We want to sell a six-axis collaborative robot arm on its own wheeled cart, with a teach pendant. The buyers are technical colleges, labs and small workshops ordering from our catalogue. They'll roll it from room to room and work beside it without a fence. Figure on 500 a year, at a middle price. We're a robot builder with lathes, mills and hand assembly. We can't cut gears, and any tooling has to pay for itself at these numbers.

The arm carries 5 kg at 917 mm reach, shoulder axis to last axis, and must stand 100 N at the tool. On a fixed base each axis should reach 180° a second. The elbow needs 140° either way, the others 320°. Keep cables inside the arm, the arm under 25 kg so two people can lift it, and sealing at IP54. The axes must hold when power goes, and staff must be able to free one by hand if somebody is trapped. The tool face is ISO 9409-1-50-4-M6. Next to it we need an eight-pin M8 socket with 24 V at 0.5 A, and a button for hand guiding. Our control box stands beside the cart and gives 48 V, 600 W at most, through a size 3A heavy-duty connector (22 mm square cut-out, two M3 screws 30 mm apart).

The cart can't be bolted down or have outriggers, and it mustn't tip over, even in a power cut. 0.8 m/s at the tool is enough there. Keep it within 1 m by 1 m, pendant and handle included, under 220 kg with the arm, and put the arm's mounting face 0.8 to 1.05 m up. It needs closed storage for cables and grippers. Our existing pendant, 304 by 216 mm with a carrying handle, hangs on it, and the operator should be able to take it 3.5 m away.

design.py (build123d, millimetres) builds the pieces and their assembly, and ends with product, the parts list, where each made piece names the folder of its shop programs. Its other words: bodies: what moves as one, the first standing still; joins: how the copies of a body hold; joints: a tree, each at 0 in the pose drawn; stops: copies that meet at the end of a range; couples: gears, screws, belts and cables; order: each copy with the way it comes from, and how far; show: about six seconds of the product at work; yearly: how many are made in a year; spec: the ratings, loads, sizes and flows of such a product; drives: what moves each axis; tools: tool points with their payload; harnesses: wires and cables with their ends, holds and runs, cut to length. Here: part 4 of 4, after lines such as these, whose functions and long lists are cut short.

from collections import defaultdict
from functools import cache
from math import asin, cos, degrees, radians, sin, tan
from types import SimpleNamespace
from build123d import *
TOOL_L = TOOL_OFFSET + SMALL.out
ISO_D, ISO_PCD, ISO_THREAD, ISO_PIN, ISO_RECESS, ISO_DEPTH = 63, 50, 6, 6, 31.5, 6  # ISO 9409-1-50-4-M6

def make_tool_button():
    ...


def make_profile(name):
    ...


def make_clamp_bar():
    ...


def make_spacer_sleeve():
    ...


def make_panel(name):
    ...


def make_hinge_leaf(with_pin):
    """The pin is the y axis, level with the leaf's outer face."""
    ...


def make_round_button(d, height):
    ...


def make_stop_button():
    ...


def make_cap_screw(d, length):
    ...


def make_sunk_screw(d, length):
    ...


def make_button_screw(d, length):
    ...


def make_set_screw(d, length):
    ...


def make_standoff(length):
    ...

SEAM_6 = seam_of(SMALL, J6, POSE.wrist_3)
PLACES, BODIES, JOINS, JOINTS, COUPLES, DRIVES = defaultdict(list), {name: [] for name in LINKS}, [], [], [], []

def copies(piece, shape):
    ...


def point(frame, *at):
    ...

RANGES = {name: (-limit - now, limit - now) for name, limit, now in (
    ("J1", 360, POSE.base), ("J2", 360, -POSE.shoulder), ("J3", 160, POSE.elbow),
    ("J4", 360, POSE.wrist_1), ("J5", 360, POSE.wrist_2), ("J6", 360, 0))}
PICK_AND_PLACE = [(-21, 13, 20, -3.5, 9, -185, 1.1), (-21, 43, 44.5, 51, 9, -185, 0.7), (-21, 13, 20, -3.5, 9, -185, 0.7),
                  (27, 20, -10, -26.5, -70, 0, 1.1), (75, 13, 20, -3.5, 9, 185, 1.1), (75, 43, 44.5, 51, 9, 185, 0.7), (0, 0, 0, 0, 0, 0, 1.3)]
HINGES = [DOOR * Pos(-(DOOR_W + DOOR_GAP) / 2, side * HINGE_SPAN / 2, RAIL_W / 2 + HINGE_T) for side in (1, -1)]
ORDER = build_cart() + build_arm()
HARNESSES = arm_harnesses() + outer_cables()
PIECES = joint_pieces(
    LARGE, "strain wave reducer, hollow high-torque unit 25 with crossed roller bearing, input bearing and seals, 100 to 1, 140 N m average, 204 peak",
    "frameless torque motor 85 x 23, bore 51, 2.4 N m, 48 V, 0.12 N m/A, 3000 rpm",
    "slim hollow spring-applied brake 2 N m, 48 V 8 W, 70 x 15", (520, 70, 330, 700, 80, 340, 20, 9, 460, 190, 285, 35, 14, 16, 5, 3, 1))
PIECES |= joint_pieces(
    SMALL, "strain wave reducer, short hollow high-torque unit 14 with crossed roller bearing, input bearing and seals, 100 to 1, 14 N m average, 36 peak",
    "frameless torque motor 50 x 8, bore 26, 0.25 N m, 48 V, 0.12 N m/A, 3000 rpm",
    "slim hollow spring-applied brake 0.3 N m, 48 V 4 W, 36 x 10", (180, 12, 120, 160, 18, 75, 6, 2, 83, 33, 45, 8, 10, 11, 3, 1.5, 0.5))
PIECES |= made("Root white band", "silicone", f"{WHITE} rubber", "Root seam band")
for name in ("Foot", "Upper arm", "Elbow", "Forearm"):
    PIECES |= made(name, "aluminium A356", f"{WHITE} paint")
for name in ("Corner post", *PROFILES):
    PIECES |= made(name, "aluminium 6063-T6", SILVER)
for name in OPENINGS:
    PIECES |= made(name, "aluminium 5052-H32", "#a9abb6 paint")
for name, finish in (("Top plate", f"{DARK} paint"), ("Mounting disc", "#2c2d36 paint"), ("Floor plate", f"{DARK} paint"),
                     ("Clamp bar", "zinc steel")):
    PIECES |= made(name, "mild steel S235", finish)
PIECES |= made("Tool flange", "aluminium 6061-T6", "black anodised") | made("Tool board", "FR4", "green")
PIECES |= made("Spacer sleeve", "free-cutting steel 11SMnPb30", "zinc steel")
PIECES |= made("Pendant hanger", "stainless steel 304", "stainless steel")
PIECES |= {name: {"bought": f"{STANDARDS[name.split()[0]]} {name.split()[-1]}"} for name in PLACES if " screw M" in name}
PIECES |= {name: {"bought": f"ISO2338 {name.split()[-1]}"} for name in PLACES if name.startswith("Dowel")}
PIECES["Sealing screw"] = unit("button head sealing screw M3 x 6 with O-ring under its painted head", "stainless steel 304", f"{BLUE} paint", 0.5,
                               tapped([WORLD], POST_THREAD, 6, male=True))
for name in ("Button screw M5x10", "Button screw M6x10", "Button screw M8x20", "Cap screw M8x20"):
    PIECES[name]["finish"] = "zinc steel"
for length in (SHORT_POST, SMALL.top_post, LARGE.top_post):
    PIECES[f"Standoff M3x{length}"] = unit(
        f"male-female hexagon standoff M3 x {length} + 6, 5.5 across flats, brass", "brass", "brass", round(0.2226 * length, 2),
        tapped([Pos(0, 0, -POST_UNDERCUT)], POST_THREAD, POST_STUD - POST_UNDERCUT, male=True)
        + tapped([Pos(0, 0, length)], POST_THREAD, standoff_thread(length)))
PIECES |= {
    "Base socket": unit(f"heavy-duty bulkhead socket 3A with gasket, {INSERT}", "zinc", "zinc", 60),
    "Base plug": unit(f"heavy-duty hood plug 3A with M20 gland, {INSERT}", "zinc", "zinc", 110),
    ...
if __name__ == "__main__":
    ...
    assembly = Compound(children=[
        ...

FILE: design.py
        *copies("Guiding button", make_tool_button()),  # Guiding button
        *copies("Long rail", make_profile("Long rail")),  # Long rail
        *copies("Short rail", make_profile("Short rail")),  # Short rail
        *copies("Bearer", make_profile("Bearer")),  # Bearer
        *copies("Clamp bar", make_clamp_bar()),  # Clamp bar
        *copies("Spacer sleeve", make_spacer_sleeve()),  # Spacer sleeve
        *copies("Cross rail", make_profile("Cross rail")),  # Cross rail
        *copies("Door jamb", make_profile("Door jamb")),  # Door jamb
        *copies("Door stile", make_profile("Door stile")),  # Door stile
        *copies("Door rail", make_profile("Door rail")),  # Door rail
        *copies("Front panel", make_panel("Front panel")),  # Front panel
        *copies("Back panel", make_panel("Back panel")),  # Back panel
        *copies("Side panel", make_panel("Side panel")),  # Side panel
        *copies("Door panel", make_panel("Door panel")),  # Door panel
        *copies("Hinge frame leaf", make_hinge_leaf(True)),  # Hinge frame leaf
        *copies("Hinge door leaf", make_hinge_leaf(False)),  # Hinge door leaf
        *copies("Pendant button", make_round_button(18, 4)),  # Pendant button
        *copies("Pendant stop collar", make_round_button(42, 3)),  # Pendant stop collar
        *copies("Pendant stop button", make_stop_button()),  # Pendant stop button
        *copies("Standoff M3x8", make_standoff(8)),  # Standoff M3x8
        *copies("Standoff M3x20", make_standoff(20)),  # Standoff M3x20
        *copies("Standoff M3x30", make_standoff(30)),  # Standoff M3x30
        *copies("Cap screw M2.5x6", make_cap_screw(2.5, 6)),  # Cap screw M2.5x6
        *copies("Cap screw M2.5x12", make_cap_screw(2.5, 12)),  # Cap screw M2.5x12
        *copies("Cap screw M2x16", make_cap_screw(2, 16)),  # Cap screw M2x16
        *copies("Cap screw M3x10", make_cap_screw(3, 10)),  # Cap screw M3x10
        *copies("Cap screw M3x16", make_cap_screw(3, 16)),  # Cap screw M3x16
        *copies("Cap screw M3x25", make_cap_screw(3, 25)),  # Cap screw M3x25
        *copies("Cap screw M3x30", make_cap_screw(3, 30)),  # Cap screw M3x30
        *copies("Cap screw M4x12", make_cap_screw(4, 12)),  # Cap screw M4x12
        *copies("Cap screw M4x20", make_cap_screw(4, 20)),  # Cap screw M4x20
        *copies("Cap screw M5x12", make_cap_screw(5, 12)),  # Cap screw M5x12
        *copies("Cap screw M6x12", make_cap_screw(6, 12)),  # Cap screw M6x12
        *copies("Cap screw M6x16", make_cap_screw(6, 16)),  # Cap screw M6x16
        *copies("Cap screw M6x35", make_cap_screw(6, 35)),  # Cap screw M6x35
        *copies("Cap screw M8x20", make_cap_screw(8, 20)),  # Cap screw M8x20
        *copies("Cap screw M8x80", make_cap_screw(8, 80)),  # Cap screw M8x80
        *copies("Sunk screw M3x10", make_sunk_screw(3, 10)),  # Sunk screw M3x10
        *copies("Sunk screw M4x12", make_sunk_screw(4, 12)),  # Sunk screw M4x12
        *copies("Sunk screw M5x12", make_sunk_screw(5, 12)),  # Sunk screw M5x12
        *copies("Sunk screw M6x12", make_sunk_screw(6, 12)),  # Sunk screw M6x12
        *copies("Sunk screw M6x16", make_sunk_screw(6, 16)),  # Sunk screw M6x16

        *copies("Sunk screw M6x35", make_sunk_screw(6, 35)),  # Sunk screw M6x35
        *copies("Button screw M3x5", make_button_screw(3, 5)),  # Button screw M3x5
        *copies("Sealing screw", make_button_screw(3, 6)),  # Sealing screw
        *copies("Button screw M5x10", make_button_screw(5, 10)),  # Button screw M5x10
        *copies("Button screw M6x10", make_button_screw(6, 10)),  # Button screw M6x10
        *copies("Button screw M8x20", make_button_screw(8, 20)),  # Button screw M8x20
        *copies("Set screw M2.5x4", make_set_screw(2.5, 4)),  # Set screw M2.5x4
        *copies("Set screw M6x8", make_set_screw(6, 8)),  # Set screw M6x8
    ])

product = {
    "name": "Six-axis collaborative robot arm on its cart",
    "yearly": 500,
    "pieces": PIECES,
    "bodies": BODIES,
    "joins": JOINS,
    "joints": [*JOINTS, {"name": "door", "type": "hinge", "on": "frame", "moves": "door", "at": point(HINGES[0]), "axis": [0, 0, -1],
                         "range": [0, 180]}],
    "stops": [{"joint": "door", "at": 0, "between": ["Door strike-1", "Door catch-1"]},
              {"joint": "door", "at": 180, "between": ["Hinge door leaf-1", "Hinge frame leaf-1"]}],
    "couples": COUPLES,
    "drives": DRIVES,
    "tools": [{"on": "Tool flange-1", "at": point(SEAM_6, 0, 0, -TOOL_L), "payload_kg": 5}],
    "harnesses": HARNESSES,
    "order": ORDER,
    "show": [{"move": dict(zip(RANGES, angles)), "seconds": seconds} for *angles, seconds in PICK_AND_PLACE],
    # 22 kg of arm; cart, disc and pendant are an estimate of 160 kg, of which the floor plate is 88. The load is the payload at 2 g.
    "spec": {"grams": 22000 + 160000, "volts": 48, "watts": 600, "mates": [["Tool flange-1", f"PCD {ISO_PCD}"]],
             "loads": [{"on": "Tool flange-1", "newtons": 100, "way": [0, 0, -1], "at": point(SEAM_6, 0, 0, -TOOL_L)}]},
}
